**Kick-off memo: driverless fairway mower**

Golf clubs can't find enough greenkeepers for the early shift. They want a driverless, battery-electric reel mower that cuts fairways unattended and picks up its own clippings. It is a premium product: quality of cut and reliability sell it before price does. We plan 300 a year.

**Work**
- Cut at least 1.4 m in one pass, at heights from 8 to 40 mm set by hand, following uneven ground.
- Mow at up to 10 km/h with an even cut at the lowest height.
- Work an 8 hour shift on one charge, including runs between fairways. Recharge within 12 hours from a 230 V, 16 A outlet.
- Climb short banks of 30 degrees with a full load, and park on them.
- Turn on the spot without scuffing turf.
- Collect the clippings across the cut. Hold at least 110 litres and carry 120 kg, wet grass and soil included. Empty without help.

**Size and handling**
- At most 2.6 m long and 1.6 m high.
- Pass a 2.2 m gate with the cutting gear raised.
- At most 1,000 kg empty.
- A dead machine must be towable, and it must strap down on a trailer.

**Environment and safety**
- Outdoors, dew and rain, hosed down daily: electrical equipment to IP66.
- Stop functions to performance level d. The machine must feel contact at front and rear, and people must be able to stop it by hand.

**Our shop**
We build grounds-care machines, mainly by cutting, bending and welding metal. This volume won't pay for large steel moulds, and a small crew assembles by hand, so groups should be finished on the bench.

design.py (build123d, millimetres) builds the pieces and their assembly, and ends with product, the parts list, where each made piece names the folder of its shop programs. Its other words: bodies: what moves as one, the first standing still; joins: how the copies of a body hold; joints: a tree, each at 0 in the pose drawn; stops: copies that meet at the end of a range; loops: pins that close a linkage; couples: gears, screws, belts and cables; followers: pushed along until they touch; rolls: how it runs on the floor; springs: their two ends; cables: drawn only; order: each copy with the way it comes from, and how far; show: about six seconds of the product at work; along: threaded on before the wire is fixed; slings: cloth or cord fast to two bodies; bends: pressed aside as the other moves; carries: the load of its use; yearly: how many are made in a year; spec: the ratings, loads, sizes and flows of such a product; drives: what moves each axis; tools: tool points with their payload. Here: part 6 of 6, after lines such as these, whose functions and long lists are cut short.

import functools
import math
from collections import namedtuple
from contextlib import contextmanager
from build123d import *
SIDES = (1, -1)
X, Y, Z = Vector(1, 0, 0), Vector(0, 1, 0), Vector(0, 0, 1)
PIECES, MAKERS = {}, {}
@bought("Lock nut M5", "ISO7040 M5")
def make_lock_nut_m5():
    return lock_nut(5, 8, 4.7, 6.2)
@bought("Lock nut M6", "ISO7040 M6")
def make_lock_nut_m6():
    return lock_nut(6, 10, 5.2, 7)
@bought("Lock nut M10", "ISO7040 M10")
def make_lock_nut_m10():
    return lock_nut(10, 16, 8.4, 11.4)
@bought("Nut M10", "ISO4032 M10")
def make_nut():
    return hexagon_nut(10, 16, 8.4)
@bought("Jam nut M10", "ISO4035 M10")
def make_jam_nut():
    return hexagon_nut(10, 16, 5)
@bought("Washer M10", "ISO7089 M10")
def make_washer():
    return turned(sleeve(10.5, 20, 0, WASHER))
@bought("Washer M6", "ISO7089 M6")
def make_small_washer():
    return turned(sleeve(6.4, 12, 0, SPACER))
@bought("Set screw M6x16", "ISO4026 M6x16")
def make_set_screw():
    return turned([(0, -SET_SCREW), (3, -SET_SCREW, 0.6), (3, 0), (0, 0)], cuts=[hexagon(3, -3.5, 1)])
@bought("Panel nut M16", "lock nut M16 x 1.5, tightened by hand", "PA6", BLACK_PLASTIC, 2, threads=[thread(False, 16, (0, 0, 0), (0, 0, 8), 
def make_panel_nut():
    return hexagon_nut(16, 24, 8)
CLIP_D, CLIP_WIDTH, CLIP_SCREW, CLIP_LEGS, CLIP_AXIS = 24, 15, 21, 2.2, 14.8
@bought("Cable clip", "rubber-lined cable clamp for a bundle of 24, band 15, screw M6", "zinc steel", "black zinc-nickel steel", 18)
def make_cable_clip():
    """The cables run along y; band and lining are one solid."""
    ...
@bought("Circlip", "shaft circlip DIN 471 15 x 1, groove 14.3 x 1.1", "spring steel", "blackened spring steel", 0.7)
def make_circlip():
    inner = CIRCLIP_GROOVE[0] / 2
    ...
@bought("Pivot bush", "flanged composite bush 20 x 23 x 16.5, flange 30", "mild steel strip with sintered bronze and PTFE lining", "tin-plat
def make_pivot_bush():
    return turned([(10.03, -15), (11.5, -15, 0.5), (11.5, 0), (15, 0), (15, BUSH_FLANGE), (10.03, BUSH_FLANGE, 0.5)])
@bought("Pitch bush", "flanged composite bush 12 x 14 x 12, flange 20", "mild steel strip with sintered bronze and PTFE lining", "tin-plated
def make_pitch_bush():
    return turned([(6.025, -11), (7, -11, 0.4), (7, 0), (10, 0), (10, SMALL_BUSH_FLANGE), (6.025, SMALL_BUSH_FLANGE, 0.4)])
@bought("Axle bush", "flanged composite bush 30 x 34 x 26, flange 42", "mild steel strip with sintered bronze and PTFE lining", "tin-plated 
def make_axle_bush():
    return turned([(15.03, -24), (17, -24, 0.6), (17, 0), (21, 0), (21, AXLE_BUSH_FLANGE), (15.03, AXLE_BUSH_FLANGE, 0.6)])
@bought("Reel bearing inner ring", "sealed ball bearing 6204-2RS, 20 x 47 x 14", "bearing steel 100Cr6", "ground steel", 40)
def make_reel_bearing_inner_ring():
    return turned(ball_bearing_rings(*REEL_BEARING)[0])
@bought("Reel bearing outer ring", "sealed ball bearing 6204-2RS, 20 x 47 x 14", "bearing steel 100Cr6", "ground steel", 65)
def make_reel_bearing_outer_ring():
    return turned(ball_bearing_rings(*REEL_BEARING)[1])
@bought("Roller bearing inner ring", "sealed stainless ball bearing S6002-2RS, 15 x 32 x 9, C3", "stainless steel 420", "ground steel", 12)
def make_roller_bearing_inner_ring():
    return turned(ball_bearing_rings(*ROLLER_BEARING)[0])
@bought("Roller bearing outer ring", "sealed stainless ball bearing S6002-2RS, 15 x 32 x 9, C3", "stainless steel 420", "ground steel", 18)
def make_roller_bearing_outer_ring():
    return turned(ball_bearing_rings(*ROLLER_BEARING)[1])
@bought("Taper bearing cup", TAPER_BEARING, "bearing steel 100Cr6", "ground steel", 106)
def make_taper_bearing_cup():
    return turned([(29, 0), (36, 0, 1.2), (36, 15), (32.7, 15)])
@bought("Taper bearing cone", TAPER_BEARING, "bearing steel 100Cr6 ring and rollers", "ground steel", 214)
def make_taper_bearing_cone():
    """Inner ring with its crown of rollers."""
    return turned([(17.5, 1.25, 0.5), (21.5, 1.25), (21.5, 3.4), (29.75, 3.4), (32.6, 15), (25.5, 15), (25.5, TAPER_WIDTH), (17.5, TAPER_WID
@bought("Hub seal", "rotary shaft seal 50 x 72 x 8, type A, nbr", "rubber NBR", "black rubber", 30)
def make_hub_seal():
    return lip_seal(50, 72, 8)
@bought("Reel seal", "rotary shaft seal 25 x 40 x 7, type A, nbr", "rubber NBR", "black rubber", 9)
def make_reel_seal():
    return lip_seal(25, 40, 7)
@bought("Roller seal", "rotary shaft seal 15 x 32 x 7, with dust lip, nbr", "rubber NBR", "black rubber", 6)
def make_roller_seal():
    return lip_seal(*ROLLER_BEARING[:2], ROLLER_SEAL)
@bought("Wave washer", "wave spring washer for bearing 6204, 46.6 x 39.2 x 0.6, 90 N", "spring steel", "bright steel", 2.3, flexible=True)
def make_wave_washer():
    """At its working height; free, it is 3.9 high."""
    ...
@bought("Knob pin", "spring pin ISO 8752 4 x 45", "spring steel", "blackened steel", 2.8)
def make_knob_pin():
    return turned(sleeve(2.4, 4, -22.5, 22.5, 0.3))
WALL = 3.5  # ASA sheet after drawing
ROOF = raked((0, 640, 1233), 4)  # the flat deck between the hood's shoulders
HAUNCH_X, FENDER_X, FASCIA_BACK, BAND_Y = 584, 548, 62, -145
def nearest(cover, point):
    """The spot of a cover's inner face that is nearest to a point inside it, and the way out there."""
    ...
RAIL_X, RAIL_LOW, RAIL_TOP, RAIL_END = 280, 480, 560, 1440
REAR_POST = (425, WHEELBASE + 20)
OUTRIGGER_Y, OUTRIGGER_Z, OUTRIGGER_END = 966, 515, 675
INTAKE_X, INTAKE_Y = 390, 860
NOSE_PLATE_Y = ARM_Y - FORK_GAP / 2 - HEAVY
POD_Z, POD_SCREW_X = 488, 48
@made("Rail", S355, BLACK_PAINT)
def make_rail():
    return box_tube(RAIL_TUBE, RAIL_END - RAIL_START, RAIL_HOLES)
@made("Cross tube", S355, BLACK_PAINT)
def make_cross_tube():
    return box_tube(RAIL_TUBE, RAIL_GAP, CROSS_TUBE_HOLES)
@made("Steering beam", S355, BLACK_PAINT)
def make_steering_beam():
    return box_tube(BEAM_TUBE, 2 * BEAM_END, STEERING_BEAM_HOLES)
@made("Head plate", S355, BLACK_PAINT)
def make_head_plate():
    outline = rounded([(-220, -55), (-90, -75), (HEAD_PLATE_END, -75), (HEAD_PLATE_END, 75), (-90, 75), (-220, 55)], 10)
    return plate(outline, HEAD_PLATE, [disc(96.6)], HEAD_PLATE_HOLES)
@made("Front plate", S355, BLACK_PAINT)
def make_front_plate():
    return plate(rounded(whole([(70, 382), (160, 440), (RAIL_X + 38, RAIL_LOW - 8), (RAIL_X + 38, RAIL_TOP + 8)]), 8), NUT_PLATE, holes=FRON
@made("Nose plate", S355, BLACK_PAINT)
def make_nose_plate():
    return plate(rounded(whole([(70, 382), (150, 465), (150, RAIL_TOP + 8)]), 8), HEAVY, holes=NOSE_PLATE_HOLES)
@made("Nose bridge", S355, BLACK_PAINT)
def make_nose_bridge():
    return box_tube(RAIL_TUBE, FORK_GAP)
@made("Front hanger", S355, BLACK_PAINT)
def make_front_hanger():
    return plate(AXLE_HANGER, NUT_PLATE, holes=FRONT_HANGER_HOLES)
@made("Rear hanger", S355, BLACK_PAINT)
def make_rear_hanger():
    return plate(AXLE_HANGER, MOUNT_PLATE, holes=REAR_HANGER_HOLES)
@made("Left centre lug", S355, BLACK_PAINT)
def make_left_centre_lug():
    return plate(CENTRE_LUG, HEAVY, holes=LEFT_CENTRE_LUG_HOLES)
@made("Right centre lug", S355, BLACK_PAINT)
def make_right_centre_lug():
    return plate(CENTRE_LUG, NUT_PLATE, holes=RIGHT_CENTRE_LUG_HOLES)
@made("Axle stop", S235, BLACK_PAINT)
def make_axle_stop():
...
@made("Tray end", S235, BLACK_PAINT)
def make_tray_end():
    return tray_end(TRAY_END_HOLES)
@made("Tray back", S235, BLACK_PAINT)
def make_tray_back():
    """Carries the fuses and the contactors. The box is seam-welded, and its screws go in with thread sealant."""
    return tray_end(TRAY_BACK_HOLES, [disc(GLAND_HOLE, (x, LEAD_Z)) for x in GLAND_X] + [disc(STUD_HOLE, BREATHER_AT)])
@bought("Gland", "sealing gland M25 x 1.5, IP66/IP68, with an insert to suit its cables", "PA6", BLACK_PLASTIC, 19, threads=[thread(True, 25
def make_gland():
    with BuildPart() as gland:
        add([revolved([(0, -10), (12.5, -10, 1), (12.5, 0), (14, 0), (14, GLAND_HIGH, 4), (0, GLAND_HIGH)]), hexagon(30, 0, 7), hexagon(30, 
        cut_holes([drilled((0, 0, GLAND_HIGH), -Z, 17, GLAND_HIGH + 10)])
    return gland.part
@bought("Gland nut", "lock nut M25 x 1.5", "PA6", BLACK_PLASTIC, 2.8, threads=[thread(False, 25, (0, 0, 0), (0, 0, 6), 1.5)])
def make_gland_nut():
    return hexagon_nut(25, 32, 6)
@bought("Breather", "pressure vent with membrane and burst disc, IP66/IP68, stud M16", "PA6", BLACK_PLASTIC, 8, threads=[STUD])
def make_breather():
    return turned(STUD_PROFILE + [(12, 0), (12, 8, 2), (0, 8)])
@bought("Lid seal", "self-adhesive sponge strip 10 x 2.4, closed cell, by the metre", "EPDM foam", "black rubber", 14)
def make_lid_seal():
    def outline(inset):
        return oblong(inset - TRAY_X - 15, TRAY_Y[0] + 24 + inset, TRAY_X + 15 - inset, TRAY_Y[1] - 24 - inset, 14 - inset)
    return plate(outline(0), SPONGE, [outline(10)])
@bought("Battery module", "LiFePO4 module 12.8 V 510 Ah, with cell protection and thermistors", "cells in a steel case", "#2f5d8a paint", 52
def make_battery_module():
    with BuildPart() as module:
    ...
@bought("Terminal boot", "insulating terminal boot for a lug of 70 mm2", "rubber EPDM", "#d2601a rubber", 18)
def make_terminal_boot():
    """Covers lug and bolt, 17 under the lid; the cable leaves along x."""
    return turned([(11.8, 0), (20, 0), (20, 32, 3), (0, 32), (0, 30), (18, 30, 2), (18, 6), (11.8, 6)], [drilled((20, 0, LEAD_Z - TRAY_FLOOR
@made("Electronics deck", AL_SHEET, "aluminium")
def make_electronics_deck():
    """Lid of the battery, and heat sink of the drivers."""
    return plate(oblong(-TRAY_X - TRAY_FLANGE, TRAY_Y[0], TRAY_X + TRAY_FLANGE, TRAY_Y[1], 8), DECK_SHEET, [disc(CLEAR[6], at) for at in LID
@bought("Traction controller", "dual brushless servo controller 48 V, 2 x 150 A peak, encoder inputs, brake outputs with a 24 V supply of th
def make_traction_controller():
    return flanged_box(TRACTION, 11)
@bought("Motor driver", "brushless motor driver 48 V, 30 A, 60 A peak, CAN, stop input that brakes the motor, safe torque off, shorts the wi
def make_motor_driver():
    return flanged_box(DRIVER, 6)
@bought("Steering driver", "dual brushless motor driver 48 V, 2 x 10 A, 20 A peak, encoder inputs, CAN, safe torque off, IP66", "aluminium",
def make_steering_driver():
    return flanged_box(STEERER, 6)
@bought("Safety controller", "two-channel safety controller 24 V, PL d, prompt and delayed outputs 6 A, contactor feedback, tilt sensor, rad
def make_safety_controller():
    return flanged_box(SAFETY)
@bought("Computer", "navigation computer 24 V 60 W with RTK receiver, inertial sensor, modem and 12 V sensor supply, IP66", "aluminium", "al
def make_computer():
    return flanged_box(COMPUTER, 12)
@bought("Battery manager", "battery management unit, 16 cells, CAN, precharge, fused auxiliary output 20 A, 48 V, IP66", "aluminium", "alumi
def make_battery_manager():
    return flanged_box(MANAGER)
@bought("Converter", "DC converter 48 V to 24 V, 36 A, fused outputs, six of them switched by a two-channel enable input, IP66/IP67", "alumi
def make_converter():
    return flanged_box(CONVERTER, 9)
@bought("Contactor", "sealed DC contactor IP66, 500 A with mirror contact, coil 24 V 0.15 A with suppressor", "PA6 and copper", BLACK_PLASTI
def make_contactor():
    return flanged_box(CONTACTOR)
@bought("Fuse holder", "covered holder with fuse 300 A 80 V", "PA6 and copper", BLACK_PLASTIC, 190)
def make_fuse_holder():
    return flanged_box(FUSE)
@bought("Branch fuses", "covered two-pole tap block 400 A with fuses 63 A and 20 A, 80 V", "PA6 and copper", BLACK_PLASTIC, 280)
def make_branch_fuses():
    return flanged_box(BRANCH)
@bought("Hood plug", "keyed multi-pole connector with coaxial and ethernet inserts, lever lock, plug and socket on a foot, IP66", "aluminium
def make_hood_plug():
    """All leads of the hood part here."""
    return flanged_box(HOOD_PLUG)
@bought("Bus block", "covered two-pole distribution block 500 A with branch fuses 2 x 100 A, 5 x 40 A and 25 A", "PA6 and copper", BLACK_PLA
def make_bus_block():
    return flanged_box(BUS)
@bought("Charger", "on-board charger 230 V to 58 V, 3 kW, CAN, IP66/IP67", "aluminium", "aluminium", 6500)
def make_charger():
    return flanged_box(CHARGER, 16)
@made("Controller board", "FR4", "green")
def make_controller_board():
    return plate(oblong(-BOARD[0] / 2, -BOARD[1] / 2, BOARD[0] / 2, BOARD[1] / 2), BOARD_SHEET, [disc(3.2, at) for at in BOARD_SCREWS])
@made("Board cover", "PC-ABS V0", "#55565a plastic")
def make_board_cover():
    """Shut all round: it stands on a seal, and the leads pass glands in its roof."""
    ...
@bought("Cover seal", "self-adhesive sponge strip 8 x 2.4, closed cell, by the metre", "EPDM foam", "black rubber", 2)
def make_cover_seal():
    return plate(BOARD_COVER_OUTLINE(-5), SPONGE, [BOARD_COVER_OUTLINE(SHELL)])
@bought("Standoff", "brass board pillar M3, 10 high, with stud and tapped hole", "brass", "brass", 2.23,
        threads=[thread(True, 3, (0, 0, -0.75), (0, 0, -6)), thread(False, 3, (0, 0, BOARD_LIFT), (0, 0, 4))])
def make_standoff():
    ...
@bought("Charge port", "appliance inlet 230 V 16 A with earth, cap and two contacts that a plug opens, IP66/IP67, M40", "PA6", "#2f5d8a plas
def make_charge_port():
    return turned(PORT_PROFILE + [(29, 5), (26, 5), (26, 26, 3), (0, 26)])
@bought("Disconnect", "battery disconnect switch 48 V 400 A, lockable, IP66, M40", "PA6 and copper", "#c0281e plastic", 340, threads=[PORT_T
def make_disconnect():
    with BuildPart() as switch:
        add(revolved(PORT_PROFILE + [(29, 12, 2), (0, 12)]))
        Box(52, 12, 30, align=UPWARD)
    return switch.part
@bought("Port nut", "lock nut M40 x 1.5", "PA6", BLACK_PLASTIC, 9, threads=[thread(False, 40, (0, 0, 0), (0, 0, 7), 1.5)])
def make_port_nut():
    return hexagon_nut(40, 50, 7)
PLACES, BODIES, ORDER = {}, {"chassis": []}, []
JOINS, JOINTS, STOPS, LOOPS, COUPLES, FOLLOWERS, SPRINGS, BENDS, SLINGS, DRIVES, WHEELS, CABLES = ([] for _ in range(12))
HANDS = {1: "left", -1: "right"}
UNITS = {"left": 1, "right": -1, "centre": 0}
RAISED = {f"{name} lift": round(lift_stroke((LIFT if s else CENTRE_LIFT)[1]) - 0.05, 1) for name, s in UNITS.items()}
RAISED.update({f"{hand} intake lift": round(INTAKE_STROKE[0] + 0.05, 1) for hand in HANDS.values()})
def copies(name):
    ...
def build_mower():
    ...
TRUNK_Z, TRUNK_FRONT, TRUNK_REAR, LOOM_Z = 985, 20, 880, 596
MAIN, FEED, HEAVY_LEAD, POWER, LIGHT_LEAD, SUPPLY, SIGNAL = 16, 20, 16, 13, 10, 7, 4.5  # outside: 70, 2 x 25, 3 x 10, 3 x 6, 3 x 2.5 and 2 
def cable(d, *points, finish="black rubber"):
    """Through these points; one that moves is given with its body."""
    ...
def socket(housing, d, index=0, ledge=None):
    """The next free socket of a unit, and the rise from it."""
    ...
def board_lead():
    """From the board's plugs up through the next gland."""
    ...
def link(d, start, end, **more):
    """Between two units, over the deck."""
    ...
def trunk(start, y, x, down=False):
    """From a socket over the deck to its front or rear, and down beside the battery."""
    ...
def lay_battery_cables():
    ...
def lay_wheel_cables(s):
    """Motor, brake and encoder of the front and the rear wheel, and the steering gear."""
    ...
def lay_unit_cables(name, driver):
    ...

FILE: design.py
def lay_hood_cables():
    """They meet at the hood's clip, and hang in one loop to the plug, so that the hood lifts clear of the mast before they are parted."""
    spot, out = nearest("hood", LOOM_CLIP_NEAR)
    clip = spot - out * CLIP_AXIS + X * CLIP_SCREW
    along = X.cross(out) * -20
    for unit, d in ((COMPUTER, HEAVY_LEAD), (SAFETY, SUPPLY)):
        link(d, socket(unit, d), socket(HOOD_PLUG, d))
    cable(HEAVY_LEAD, *socket(HOOD_PLUG, HEAVY_LEAD), (20, 860, 1070), (20, 560, 1060), (20, 480, 1110), clip - along * 2, clip, clip + along * 2)
    start = [clip + along * 2, (20, 760, 1195)]
    cable(SUPPLY, *start, (0, 880, 1200), (0, 935, 1228), ROOF.from_local_coords(LIDAR_AT), (0, LIDAR_Y, PEDESTAL_TOP))
    for s in SIDES:
        antenna = ROOF.from_local_coords((s * ANTENNA_AT[0], ANTENNA_AT[1], -16))
        cable(SIGNAL, *start, (s * 160, 860, 1185), antenna - ROOF.z_dir * 30, antenna)
    rain = ROOF.from_local_coords((*RAIN_AT, -16))
    cable(SIGNAL, *start, (60, 960, 1228), (120, 1100, 1215), rain - ROOF.z_dir * 30, rain)
    for _, spot, out in tail_controls():
        x = spot.X / 4
        cable(SIGNAL, *start, (x, 890, 1222), (x, 1030, 1230), (x, 1320, 1190), (0.6 * spot.X, 1455, 1150), (spot.X - 25, 1480, 1115), spot - out * (CONTROL_DEPTH - WALL))


def lay_body_cables(s):
    def forward(start, x, down=False):
        return trunk(start, TRUNK_FRONT, x, down)

    def rearward(start, x, down=False):
        return trunk(start, TRUNK_REAR, x, down)

    cable(LIGHT_LEAD, *trunk(socket(DRIVER, LIGHT_LEAD, 2 + 2 * s), TRAY_Y[1], s * 220), (s * 240, 790, 1060), (s * 290, INTAKE_Y, 1085), (s * (INTAKE_X - 55), INTAKE_Y, 1085))
    junction = (s * 260, 25, SPOT_Z)
    cable(SUPPLY, *forward(board_lead(), s * 170), (s * 190, 20, 880), junction)
    for _, x, z in LAMPS:
        behind_stem = [(s * 245, -55, z)] if x < RAIL_X else [(s * x, 36, z)] if z == SPOT_Z else [(s * 340, 48, z), (s * (x - 20), 66, z), (s * x, 62, z)]
        cable(3, junction, *behind_stem, (s * x, spot_seat(x) + 7, z))
    into_pod = [(x, POD_CABLE) for x in (-30, -2)] + [(x, SIDE_EYE) for x in (26, SIDE_EYE_OUT - CAMERA_SEAT)]
    cable(SIGNAL, *trunk(socket(COMPUTER, SIGNAL), TRAY_Y[1], s * 200), (s * 400, 730, 1060), (s * 500, 860, 1065), (s * 520, 1100, 980), *[(s * (HAUNCH_X + x), *spot) for x, spot in into_pod])
    cable(SUPPLY, *forward(socket(CONVERTER, SUPPLY), s * 200, True), (s * 250, 25, 590), (s * 325, 30, 582), (s * 345, 70, 530), (s * 360, 240, 475), (s * 372, 400, 470),
          (f"{HANDS[s]} intake actuator", (s * (INTAKE_ARM_X - 20), 430, 478)))
    to_tail = [(s * 230, 1040, 640), (s * 350, 1130, 500), (s * 330, 1300, 495)]
    cable(SIGNAL, *rearward(board_lead(), s * 130, True), *to_tail, (s * 360, 1395, 520), (s * TAIL_LAMP[0], RAIL_END - 18, TAIL_LAMP[1]))
    ranger = (s * (SIDE_RANGER[0] - 20), OUTRIGGER_Y, SIDE_RANGER[1])
    cable(SIGNAL, *rearward(socket(COMPUTER, SIGNAL), s * 130, True), to_tail[0], (s * 340, 1030, 540), (s * 560, 975, 480), ranger)
    cable(SIGNAL, ranger, (s * 560, 985, 475), (s * 380, 1100, 490), to_tail[2], (s * REAR_RANGER[0], RAIL_END - 18, REAR_RANGER[1]))
    if s > 0:
        cable(SIGNAL, *trunk(board_lead(), TRAY_Y[1], 220), (400, 720, 1070), (480, 860, 1075), (470, 1260, 1140), (450, REAR_POST[1], BOW_Z), (MAST_X + 8, REAR_POST[1], BOW_Z),
              *[(MAST_X, REAR_POST[1], z) for z in (MAST_FOOT, MAST_FOOT + 20, MAST_FOOT + 60, MAST_TOP)])
        to_door = [(235, 1000, 680), (400, 1070, 715)]
        cable(SUPPLY, *rearward(socket(CONVERTER, SUPPLY), 230, True), *to_door, (DOOR_ACTUATOR_X, 1120, 770), ("door actuator", (DOOR_ACTUATOR_X, 1130, 821)))
        cable(SIGNAL, *rearward(socket(SAFETY, SIGNAL), 230, True), *to_door, (470, 1200, 740), (480, 1340, 960), (470, 1430, 1000),
              ("door", (456, 1476, 960)), ("door", (446, 1490, 790)), ("door", (442, 1545, 720)), ("door", (430, 1555, DOOR_TUBE_Z)))
        cable(SIGNAL, *rearward(socket(SAFETY, SIGNAL), 130, True), *to_tail, (390, 1385, 545), (DOOR_SWITCH[0], RAIL_END - 18, DOOR_SWITCH[1]))
        cable(SIGNAL, *rearward(board_lead(), 70), (40, 900, LEVEL_SENSOR_Z), (0, HOPPER_FRONT - 14, LEVEL_SENSOR_Z))
        cable(SIGNAL, *forward(board_lead(), 60), (70, 10, 870), (80, -60, 840), (80, BAND_Y + LAMP_DEPTH + 12, SPOT_Z))
        cable(SIGNAL, *forward(socket(SAFETY, SIGNAL), 60), (80, 10, 800), (90, -25, 735), (90, EDGE_FOOT - 5, BEARER_TOP + EDGE_BACKING[1]))
    else:
        cable(SIGNAL, *forward(socket(COMPUTER, SIGNAL), 0), (0, -40, 915), (0, -80, 892), (0, BAND_Y + WALL + 26, DEPTH_CAMERA_EAR[1]))
        cable(SIGNAL, *forward(socket(COMPUTER, SIGNAL), -40), (-30, 15, 850), (0, -80, EYE_Z), (0, -140, EYE_Z), (0, EYE_FRONT + CAMERA_LENGTH - 2, EYE_Z))
        cable(SIGNAL, *forward(socket(COMPUTER, SIGNAL), 30, True), (30, -100, LOOM_Z), (25, -350, 592), (25, NOSE_PLATE_Y - 30, 575), (25, NOSE_PLATE_Y - 30, 535),
              (0, NOSE_PLATE_Y - 90, POD_Z), (0, NOSE_PLATE_Y - NOSE_POD_LENGTH + 22, POD_Z))


def lay_cables():
    lay_battery_cables()
    lay_hood_cables()
    for s in SIDES:
        lay_wheel_cables(s)
        lay_body_cables(s)
    for name, s in UNITS.items():
        lay_unit_cables(name, 2 + s)
    for s in SIDES:  # to the stop buttons on the side panels
        cable(SIGNAL, *trunk(socket(SAFETY, SIGNAL), TRAY_Y[1], s * 210), (s * 420, 735, 1066), (s * 512, 855, 1072), (s * 530, 1085, 968), (s * 500, 1150, 905),
              (s * (HAUNCH_X - CONTROL_DEPTH), *SIDE_STOP))


if __name__ == "__main__":
    build_mower()
    assembly = Compound(children=[
        *copies("Cross tube"),  # Cross tube
        *copies("Rail"),  # Rail
        *copies("Left centre lug"),  # Left centre lug
        *copies("Right centre lug"),  # Right centre lug
        *copies("Front hanger"),  # Front hanger
        *copies("Rear hanger"),  # Rear hanger
        *copies("Axle stop"),  # Axle stop
        *copies("Front plate"),  # Front plate
        *copies("Nose bridge"),  # Nose bridge
        *copies("Nose plate"),  # Nose plate
        *copies("Steering beam"),  # Steering beam
        *copies("Head plate"),  # Head plate
        *copies("Outrigger"),  # Outrigger
        *copies("Outrigger cap"),  # Outrigger cap
        *copies("Ranger tab"),  # Ranger tab
        *copies("Intake bracket"),  # Intake bracket
        *copies("Intake lug"),  # Intake lug
        *copies("Lashing lug"),  # Lashing lug
        *copies("Port panel"),  # Port panel
        *copies("Apron nose stay"),  # Apron nose stay
        *copies("Apron front stay"),  # Apron front stay
        *copies("Apron rear stay"),  # Apron rear stay
        *copies("Fender front stay"),  # Fender front stay
        *copies("Fender side stay"),  # Fender side stay
        *copies("Fender rear stay"),  # Fender rear stay
        *copies("Earth stud"),  # Earth stud
        *copies("Rivet nut M8"),  # Rivet nut M8
        *copies("Axle beam"),  # Axle beam
        *copies("Axle boss"),  # Axle boss
        *copies("Axle plate"),  # Axle plate
        *copies("Axle bush"),  # Axle bush
        *copies("Axle pin"),  # Axle pin
        *copies("Spring pin 8x60"),  # Spring pin 8x60
        *copies("Hub bell"),  # Hub bell
        *copies("Taper bearing cup"),  # Taper bearing cup
        *copies("Taper bearing cone"),  # Taper bearing cone
        *copies("Hub seal"),  # Hub seal
        *copies("Hub shaft"),  # Hub shaft
        *copies("Hub nut"),  # Hub nut
        *copies("Reducer case"),  # Reducer case
        *copies("Reducer carrier"),  # Reducer carrier
        *copies("Reducer sun"),  # Reducer sun
        *copies("Wheel motor case"),  # Wheel motor case
        *copies("Wheel motor stator"),  # Wheel motor stator
        *copies("Wheel motor rotor"),  # Wheel motor rotor
        *copies("Cap screw M8x80"),  # Cap screw M8x80
        *copies("Brake body"),  # Brake body
        *copies("Brake disc"),  # Brake disc
        *copies("Encoder cover"),  # Encoder cover
        *copies("Encoder ring"),  # Encoder ring
        *copies("Cap screw M6x60"),  # Cap screw M6x60
        *copies("Cap screw M10x35"),  # Cap screw M10x35
        *copies("Rim"),  # Rim
        *copies("Tyre valve"),  # Tyre valve
        *copies("Tyre"),  # Tyre
        *copies("Hub cap"),  # Hub cap
        *copies("Flange bolt M12x35"),  # Flange bolt M12x35
        *copies("Steering head"),  # Steering head
        *copies("Steering gear case"),  # Steering gear case
        *copies("Steering gear wheel"),  # Steering gear wheel
        *copies("Cap screw M10x150"),  # Cap screw M10x150
        *copies("Steering fork"),  # Steering fork
        *copies("Hexagon bolt M12x30"),  # Hexagon bolt M12x30
        *copies("Cable clip"),  # Cable clip
        *copies("Cap screw M6x12"),  # Cap screw M6x12
        *copies("Arm cheek"),  # Arm cheek
        *copies("Arm top strap"),  # Arm top strap
        *copies("Arm bottom strap"),  # Arm bottom strap
        *copies("Arm boss"),  # Arm boss
        *copies("Arm nose"),  # Arm nose
        *copies("Pivot bush"),  # Pivot bush
        *copies("Dowel 12x50"),  # Dowel 12x50
        *copies("Shoulder screw 20x100"),  # Shoulder screw 20x100
        *copies("Lift actuator case"),  # Lift actuator case
        *copies("Lift actuator rod"),  # Lift actuator rod
        *copies("Shoulder screw 12x100"),  # Shoulder screw 12x100
        *copies("Rod pin"),  # Rod pin
        *copies("Rod pin clip"),  # Rod pin clip
        *copies("Unit deck"),  # Unit deck
        *copies("Cross bar"),  # Cross bar
        *copies("Side plate"),  # Side plate
        *copies("Tie lug"),  # Tie lug
        *copies("Adjuster block"),  # Adjuster block
        *copies("Nut M10"),  # Nut M10
        *copies("Reel shaft"),  # Reel shaft
        *copies("Spider"),  # Spider
        *copies("Blade"),  # Blade
        *copies("Reel housing"),  # Reel housing
        *copies("Reel seal"),  # Reel seal
        *copies("Reel bearing inner ring"),  # Reel bearing inner ring
        *copies("Reel bearing outer ring"),  # Reel bearing outer ring
        *copies("Reel key"),  # Reel key
        *copies("Reel motor case"),  # Reel motor case
        *copies("Reel motor stator"),  # Reel motor stator
        *copies("Reel motor rotor"),  # Reel motor rotor
        *copies("Cap screw M6x35"),  # Cap screw M6x35
        *copies("Wave washer"),  # Wave washer
        *copies("Counterweight"),  # Counterweight
        *copies("Cap screw M6x45"),  # Cap screw M6x45
        *copies("Bedbar"),  # Bedbar
        *copies("Bedbar ear"),  # Bedbar ear
        *copies("Bedbar lever"),  # Bedbar lever
        *copies("Bedknife"),  # Bedknife
        *copies("Countersunk screw M5x16"),  # Countersunk screw M5x16
        *copies("Eccentric"),  # Eccentric
        *copies("Set screw M6x16"),  # Set screw M6x16
        *copies("Shoulder screw 12x16"),  # Shoulder screw 12x16
        *copies("Jam nut M10"),  # Jam nut M10
        *copies("Knife spring"),  # Knife spring
        *copies("Adjuster screw"),  # Adjuster screw
        *copies("Adjuster knob"),  # Adjuster knob
        *copies("Knob pin"),  # Knob pin
        *copies("Roller bracket"),  # Roller bracket
        *copies("Cap screw M8x20"),  # Cap screw M8x20
        *copies("Rear roller"),  # Rear roller
        *copies("Rear roller axle"),  # Rear roller axle
        *copies("Roller bearing inner ring"),  # Roller bearing inner ring
        *copies("Roller bearing outer ring"),  # Roller bearing outer ring
        *copies("Circlip"),  # Circlip
        *copies("Roller seal"),  # Roller seal
        *copies("Height housing"),  # Height housing
        *copies("Cap screw M8x25"),  # Cap screw M8x25
        *copies("Front roller"),  # Front roller
        *copies("Front roller axle"),  # Front roller axle
        *copies("Axle shim"),  # Axle shim
        *copies("Height leg"),  # Height leg
        *copies("Cap screw M8x16"),  # Cap screw M8x16
        *copies("Spring pin 6x20"),  # Spring pin 6x20
        *copies("Height screw"),  # Height screw
        *copies("Height collar"),  # Height collar
        *copies("Cap screw M5x30"),  # Cap screw M5x30
        *copies("Knob washer"),  # Knob washer
        *copies("Height knob"),  # Height knob
        *copies("Float base"),  # Float base
        *copies("Float ear"),  # Float ear
        *copies("Cap screw M10x25"),  # Cap screw M10x25
        *copies("Float block"),  # Float block
        *copies("Pitch bush"),  # Pitch bush
        *copies("Yaw pin"),  # Yaw pin
        *copies("Head block"),  # Head block
        *copies("Stem boss"),  # Stem boss
        *copies("Shoulder screw 20x60"),  # Shoulder screw 20x60
        *copies("Yaw buffer"),  # Yaw buffer
        *copies("Yaw buffer pad"),  # Yaw buffer pad
        *copies("Shoulder screw 12x60"),  # Shoulder screw 12x60
        *copies("Washer M10"),  # Washer M10
        *copies("Lock nut M10"),  # Lock nut M10
        *copies("Unit plug"),  # Unit plug
        *copies("Cap screw M6x10"),  # Cap screw M6x10
        *copies("Shoulder screw 20x120"),  # Shoulder screw 20x120
        *copies("Carrier"),  # Carrier
        *copies("Button screw M8x16"),  # Button screw M8x16
        *copies("Belly pan"),  # Belly pan
        *copies("Rivet nut M5"),  # Rivet nut M5
        *copies("Charger"),  # Charger
        *copies("Cap screw M5x16"),  # Cap screw M5x16
        *copies("Valance"),  # Valance
        *copies("Ranger"),  # Ranger
        *copies("Panel nut M16"),  # Panel nut M16
        *copies("Tail lamp"),  # Tail lamp
        *copies("Door switch"),  # Door switch
        *copies("Button screw M8x25"),  # Button screw M8x25
        *copies("Charge port"),  # Charge port
        *copies("Port nut"),  # Port nut
        *copies("Disconnect"),  # Disconnect
        *copies("Earth lug"),  # Earth lug
        *copies("Lock nut M6"),  # Lock nut M6
        *copies("Battery tray"),  # Battery tray
        *copies("Tray end"),  # Tray end
        *copies("Tray back"),  # Tray back
        *copies("Rivet nut M6"),  # Rivet nut M6
        *copies("Gland"),  # Gland
        *copies("Gland nut"),  # Gland nut
        *copies("Breather"),  # Breather
        *copies("Fuse holder"),  # Fuse holder
        *copies("Branch fuses"),  # Branch fuses
        *copies("Contactor"),  # Contactor
        *copies("Bus block"),  # Bus block
        *copies("Battery manager"),  # Battery manager
        *copies("Battery module"),  # Battery module
        *copies("Cap screw M6x20"),  # Cap screw M6x20
        *copies("Terminal boot"),  # Terminal boot
        *copies("Lid seal"),  # Lid seal
        *copies("Washer M6"),  # Washer M6
        *copies("Electronics deck"),  # Electronics deck
        *copies("Traction controller"),  # Traction controller
        *copies("Cap screw M5x10"),  # Cap screw M5x10
        *copies("Motor driver"),  # Motor driver
        *copies("Steering driver"),  # Steering driver
        *copies("Computer"),  # Computer
        *copies("Converter"),  # Converter
        *copies("Safety controller"),  # Safety controller
        *copies("Standoff"),  # Standoff
        *copies("Controller board"),  # Controller board
        *copies("Cap screw M3x6"),  # Cap screw M3x6
        *copies("Cover seal"),  # Cover seal
        *copies("Board cover"),  # Board cover
        *copies("Cap screw M5x12"),  # Cap screw M5x12
        *copies("Rear belt tube"),  # Rear belt tube
        *copies("Longeron"),  # Longeron
        *copies("Front belt tube"),  # Front belt tube
        *copies("Nose tie"),  # Nose tie
        *copies("Nose tube"),  # Nose tube
        *copies("Front post"),  # Front post
        *copies("Guard bearer"),  # Guard bearer
        *copies("Edge backing"),  # Edge backing
        *copies("Middle post"),  # Middle post
        *copies("Rear tie"),  # Rear tie
        *copies("Rear post"),  # Rear post
        *copies("Foot plate"),  # Foot plate
        *copies("Bow"),  # Bow
        *copies("Anchor post"),  # Anchor post
        *copies("Mast stud"),  # Mast stud
        *copies("Roof post"),  # Roof post
        *copies("Roof tube"),  # Roof tube
        *copies("Hinge arm"),  # Hinge arm
        *copies("Blower shelf"),  # Blower shelf
        *copies("Short post"),  # Short post
        *copies("Wing stay"),  # Wing stay
        *copies("Hood nose stay"),  # Hood nose stay
        *copies("Hood flank stay"),  # Hood flank stay
        *copies("Roof stay"),  # Roof stay
        *copies("Sill stay"),  # Sill stay
        *copies("Haunch stay"),  # Haunch stay
        *copies("Cheek stay"),  # Cheek stay
        *copies("Brow stay"),  # Brow stay
        *copies("Hood plug"),  # Hood plug
        *copies("Bumper edge"),  # Bumper edge
        *copies("Hopper roof"),  # Hopper roof
        *copies("Hopper screen"),  # Hopper screen
        *copies("Button screw M5x16"),  # Button screw M5x16
        *copies("Inlet trough"),  # Inlet trough
        *copies("Hopper floor"),  # Hopper floor
        *copies("Floor beam"),  # Floor beam
        *copies("Hopper side"),  # Hopper side
        *copies("Level sensor"),  # Level sensor
        *copies("Button screw M6x20"),  # Button screw M6x20
        *copies("Hopper shim"),  # Hopper shim
        *copies("Button screw M6x25"),  # Button screw M6x25
        *copies("Door"),  # Door
        *copies("Door tube"),  # Door tube
        *copies("Door pad"),  # Door pad
        *copies("Door target"),  # Door target
        *copies("Tail edge"),  # Tail edge
        *copies("Shoulder screw 8x10"),  # Shoulder screw 8x10
        *copies("Door actuator case"),  # Door actuator case
        *copies("Door actuator rod"),  # Door actuator rod
        *copies("Shoulder screw 12x25"),  # Shoulder screw 12x25

        *copies("Left blower case"),  # Left blower case
        *copies("Impeller"),  # Impeller
        *copies("Hose"),  # Hose
        *copies("Hose cuff"),  # Hose cuff
        *copies("Hose clamp"),  # Hose clamp
        *copies("Intake top"),  # Intake top
        *copies("Intake wall"),  # Intake wall
        *copies("Intake neck"),  # Intake neck
        *copies("Gauge plate"),  # Gauge plate
        *copies("Gauge lug"),  # Gauge lug
        *copies("Intake pad"),  # Intake pad
        *copies("Intake arm"),  # Intake arm
        *copies("Intake boss"),  # Intake boss
        *copies("Intake ear"),  # Intake ear
        *copies("Intake skirt"),  # Intake skirt
        *copies("Lock nut M5"),  # Lock nut M5
        *copies("Gauge wheel"),  # Gauge wheel
        *copies("Intake actuator case"),  # Intake actuator case
        *copies("Intake actuator rod"),  # Intake actuator rod
        *copies("Shoulder screw 12x50"),  # Shoulder screw 12x50
        *copies("Shoulder screw 12x80"),  # Shoulder screw 12x80
        *copies("Right blower case"),  # Right blower case
        *copies("Nose pod floor"),  # Nose pod floor
        *copies("Nose pod"),  # Nose pod
        *copies("Nose cap"),  # Nose cap
        *copies("Radar"),  # Radar
        *copies("Tapping screw 4.2x16"),  # Tapping screw 4.2x16
        *copies("Apron"),  # Apron
        *copies("Flanged limiter 3.3"),  # Flanged limiter 3.3
        *copies("Button screw M6x16"),  # Button screw M6x16
        *copies("Wide limiter 3.5"),  # Wide limiter 3.5
        *copies("Fascia"),  # Fascia
        *copies("Lens"),  # Lens
        *copies("Light bar"),  # Light bar
        *copies("Left reflector"),  # Left reflector
        *copies("Spot"),  # Spot
        *copies("Indicator"),  # Indicator
        *copies("Right reflector"),  # Right reflector
        *copies("Depth camera"),  # Depth camera
        *copies("Button screw M3x10"),  # Button screw M3x10
        *copies("Eye pod"),  # Eye pod
        *copies("Camera"),  # Camera
        *copies("Wide limiter 3.9"),  # Wide limiter 3.9
        *copies("Flanged limiter 3.7"),  # Flanged limiter 3.7
        *copies("Left side panel"),  # Left side panel
        *copies("Limiter 3.5"),  # Limiter 3.5
        *copies("Left camera pod"),  # Left camera pod
        *copies("Tapping screw 4.2x13"),  # Tapping screw 4.2x13
        *copies("Left fender"),  # Left fender
        *copies("Crank plug"),  # Crank plug
        *copies("Right side panel"),  # Right side panel
        *copies("Right camera pod"),  # Right camera pod
        *copies("Right fender"),  # Right fender
        *copies("Guard tube"),  # Guard tube
        *copies("Guard plate"),  # Guard plate
        *copies("Left wing"),  # Left wing
        *copies("Wing collar"),  # Wing collar
        *copies("Right wing"),  # Right wing
        *copies("Button screw M6x30"),  # Button screw M6x30
        *copies("Wide limiter 8.3"),  # Wide limiter 8.3
        *copies("Cap screw M6x25"),  # Cap screw M6x25
        *copies("Mast"),  # Mast
        *copies("Pole socket"),  # Pole socket
        *copies("Hood"),  # Hood
        *copies("Badge pad"),  # Badge pad
        *copies("Roof insert"),  # Roof insert
        *copies("Antenna"),  # Antenna
        *copies("Rain sensor"),  # Rain sensor
        *copies("Lidar pedestal"),  # Lidar pedestal
        *copies("Lidar"),  # Lidar
        *copies("Cap screw M4x10"),  # Cap screw M4x10
        *copies("Tapping screw 3.5x16"),  # Tapping screw 3.5x16
        *copies("Stop button"),  # Stop button
        *copies("Ring nut"),  # Ring nut
        *copies("Joystick"),  # Joystick
        *copies("Reset button"),  # Reset button
        *copies("Rear camera"),  # Rear camera
        *copies("Flanged limiter 7.7"),  # Flanged limiter 7.7
        *copies("Beacon base"),  # Beacon base
        *copies("Beacon dome"),  # Beacon dome
    ])

YEARLY = 300
SPUN = {**{f"{name} reel": 1440 for name in UNITS}, "left fan": 1440, "right fan": 1440}

product = {
    "name": "Driverless triplex reel mower", "yearly": YEARLY, "pieces": PIECES, "bodies": BODIES, "joins": JOINS, "joints": JOINTS, "stops": STOPS, "loops": LOOPS,
    "couples": COUPLES, "followers": FOLLOWERS, "springs": SPRINGS, "bends": BENDS, "slings": SLINGS, "drives": DRIVES, "cables": CABLES, "order": ORDER,
    "rolls": {"along": [0, -1, 0], "wheels": WHEELS},
    "tools": [{"on": "Hopper floor-1", "at": [0, (HOPPER_FRONT + HOPPER_BACK) / 2, (HOPPER_THROAT + HOPPER_SILL) / 2], "payload_kg": 120}],
    "carries": [{"on": ["Hopper floor-1"], "newtons": 1200}],
    "show": [{"move": {"roll": 900, **SPUN}, "seconds": 2.5, "steady": True},
             {"move": RAISED, "seconds": 1},
             {"move": {"left steering": 35, "right steering": 35}, "seconds": 1},
             {"move": {"left steering": 0, "right steering": 0, "dump": round(DOOR_STROKE - 0.1, 1)}, "seconds": 1.2},
             {"move": {"dump": 0, **{name: 0 for name in RAISED}}, "seconds": 1.2}],
    "spec": {"grams": 900000, "volts": 51.2, "watts": 3000, "ip": 66, "run_hours": 8},
}
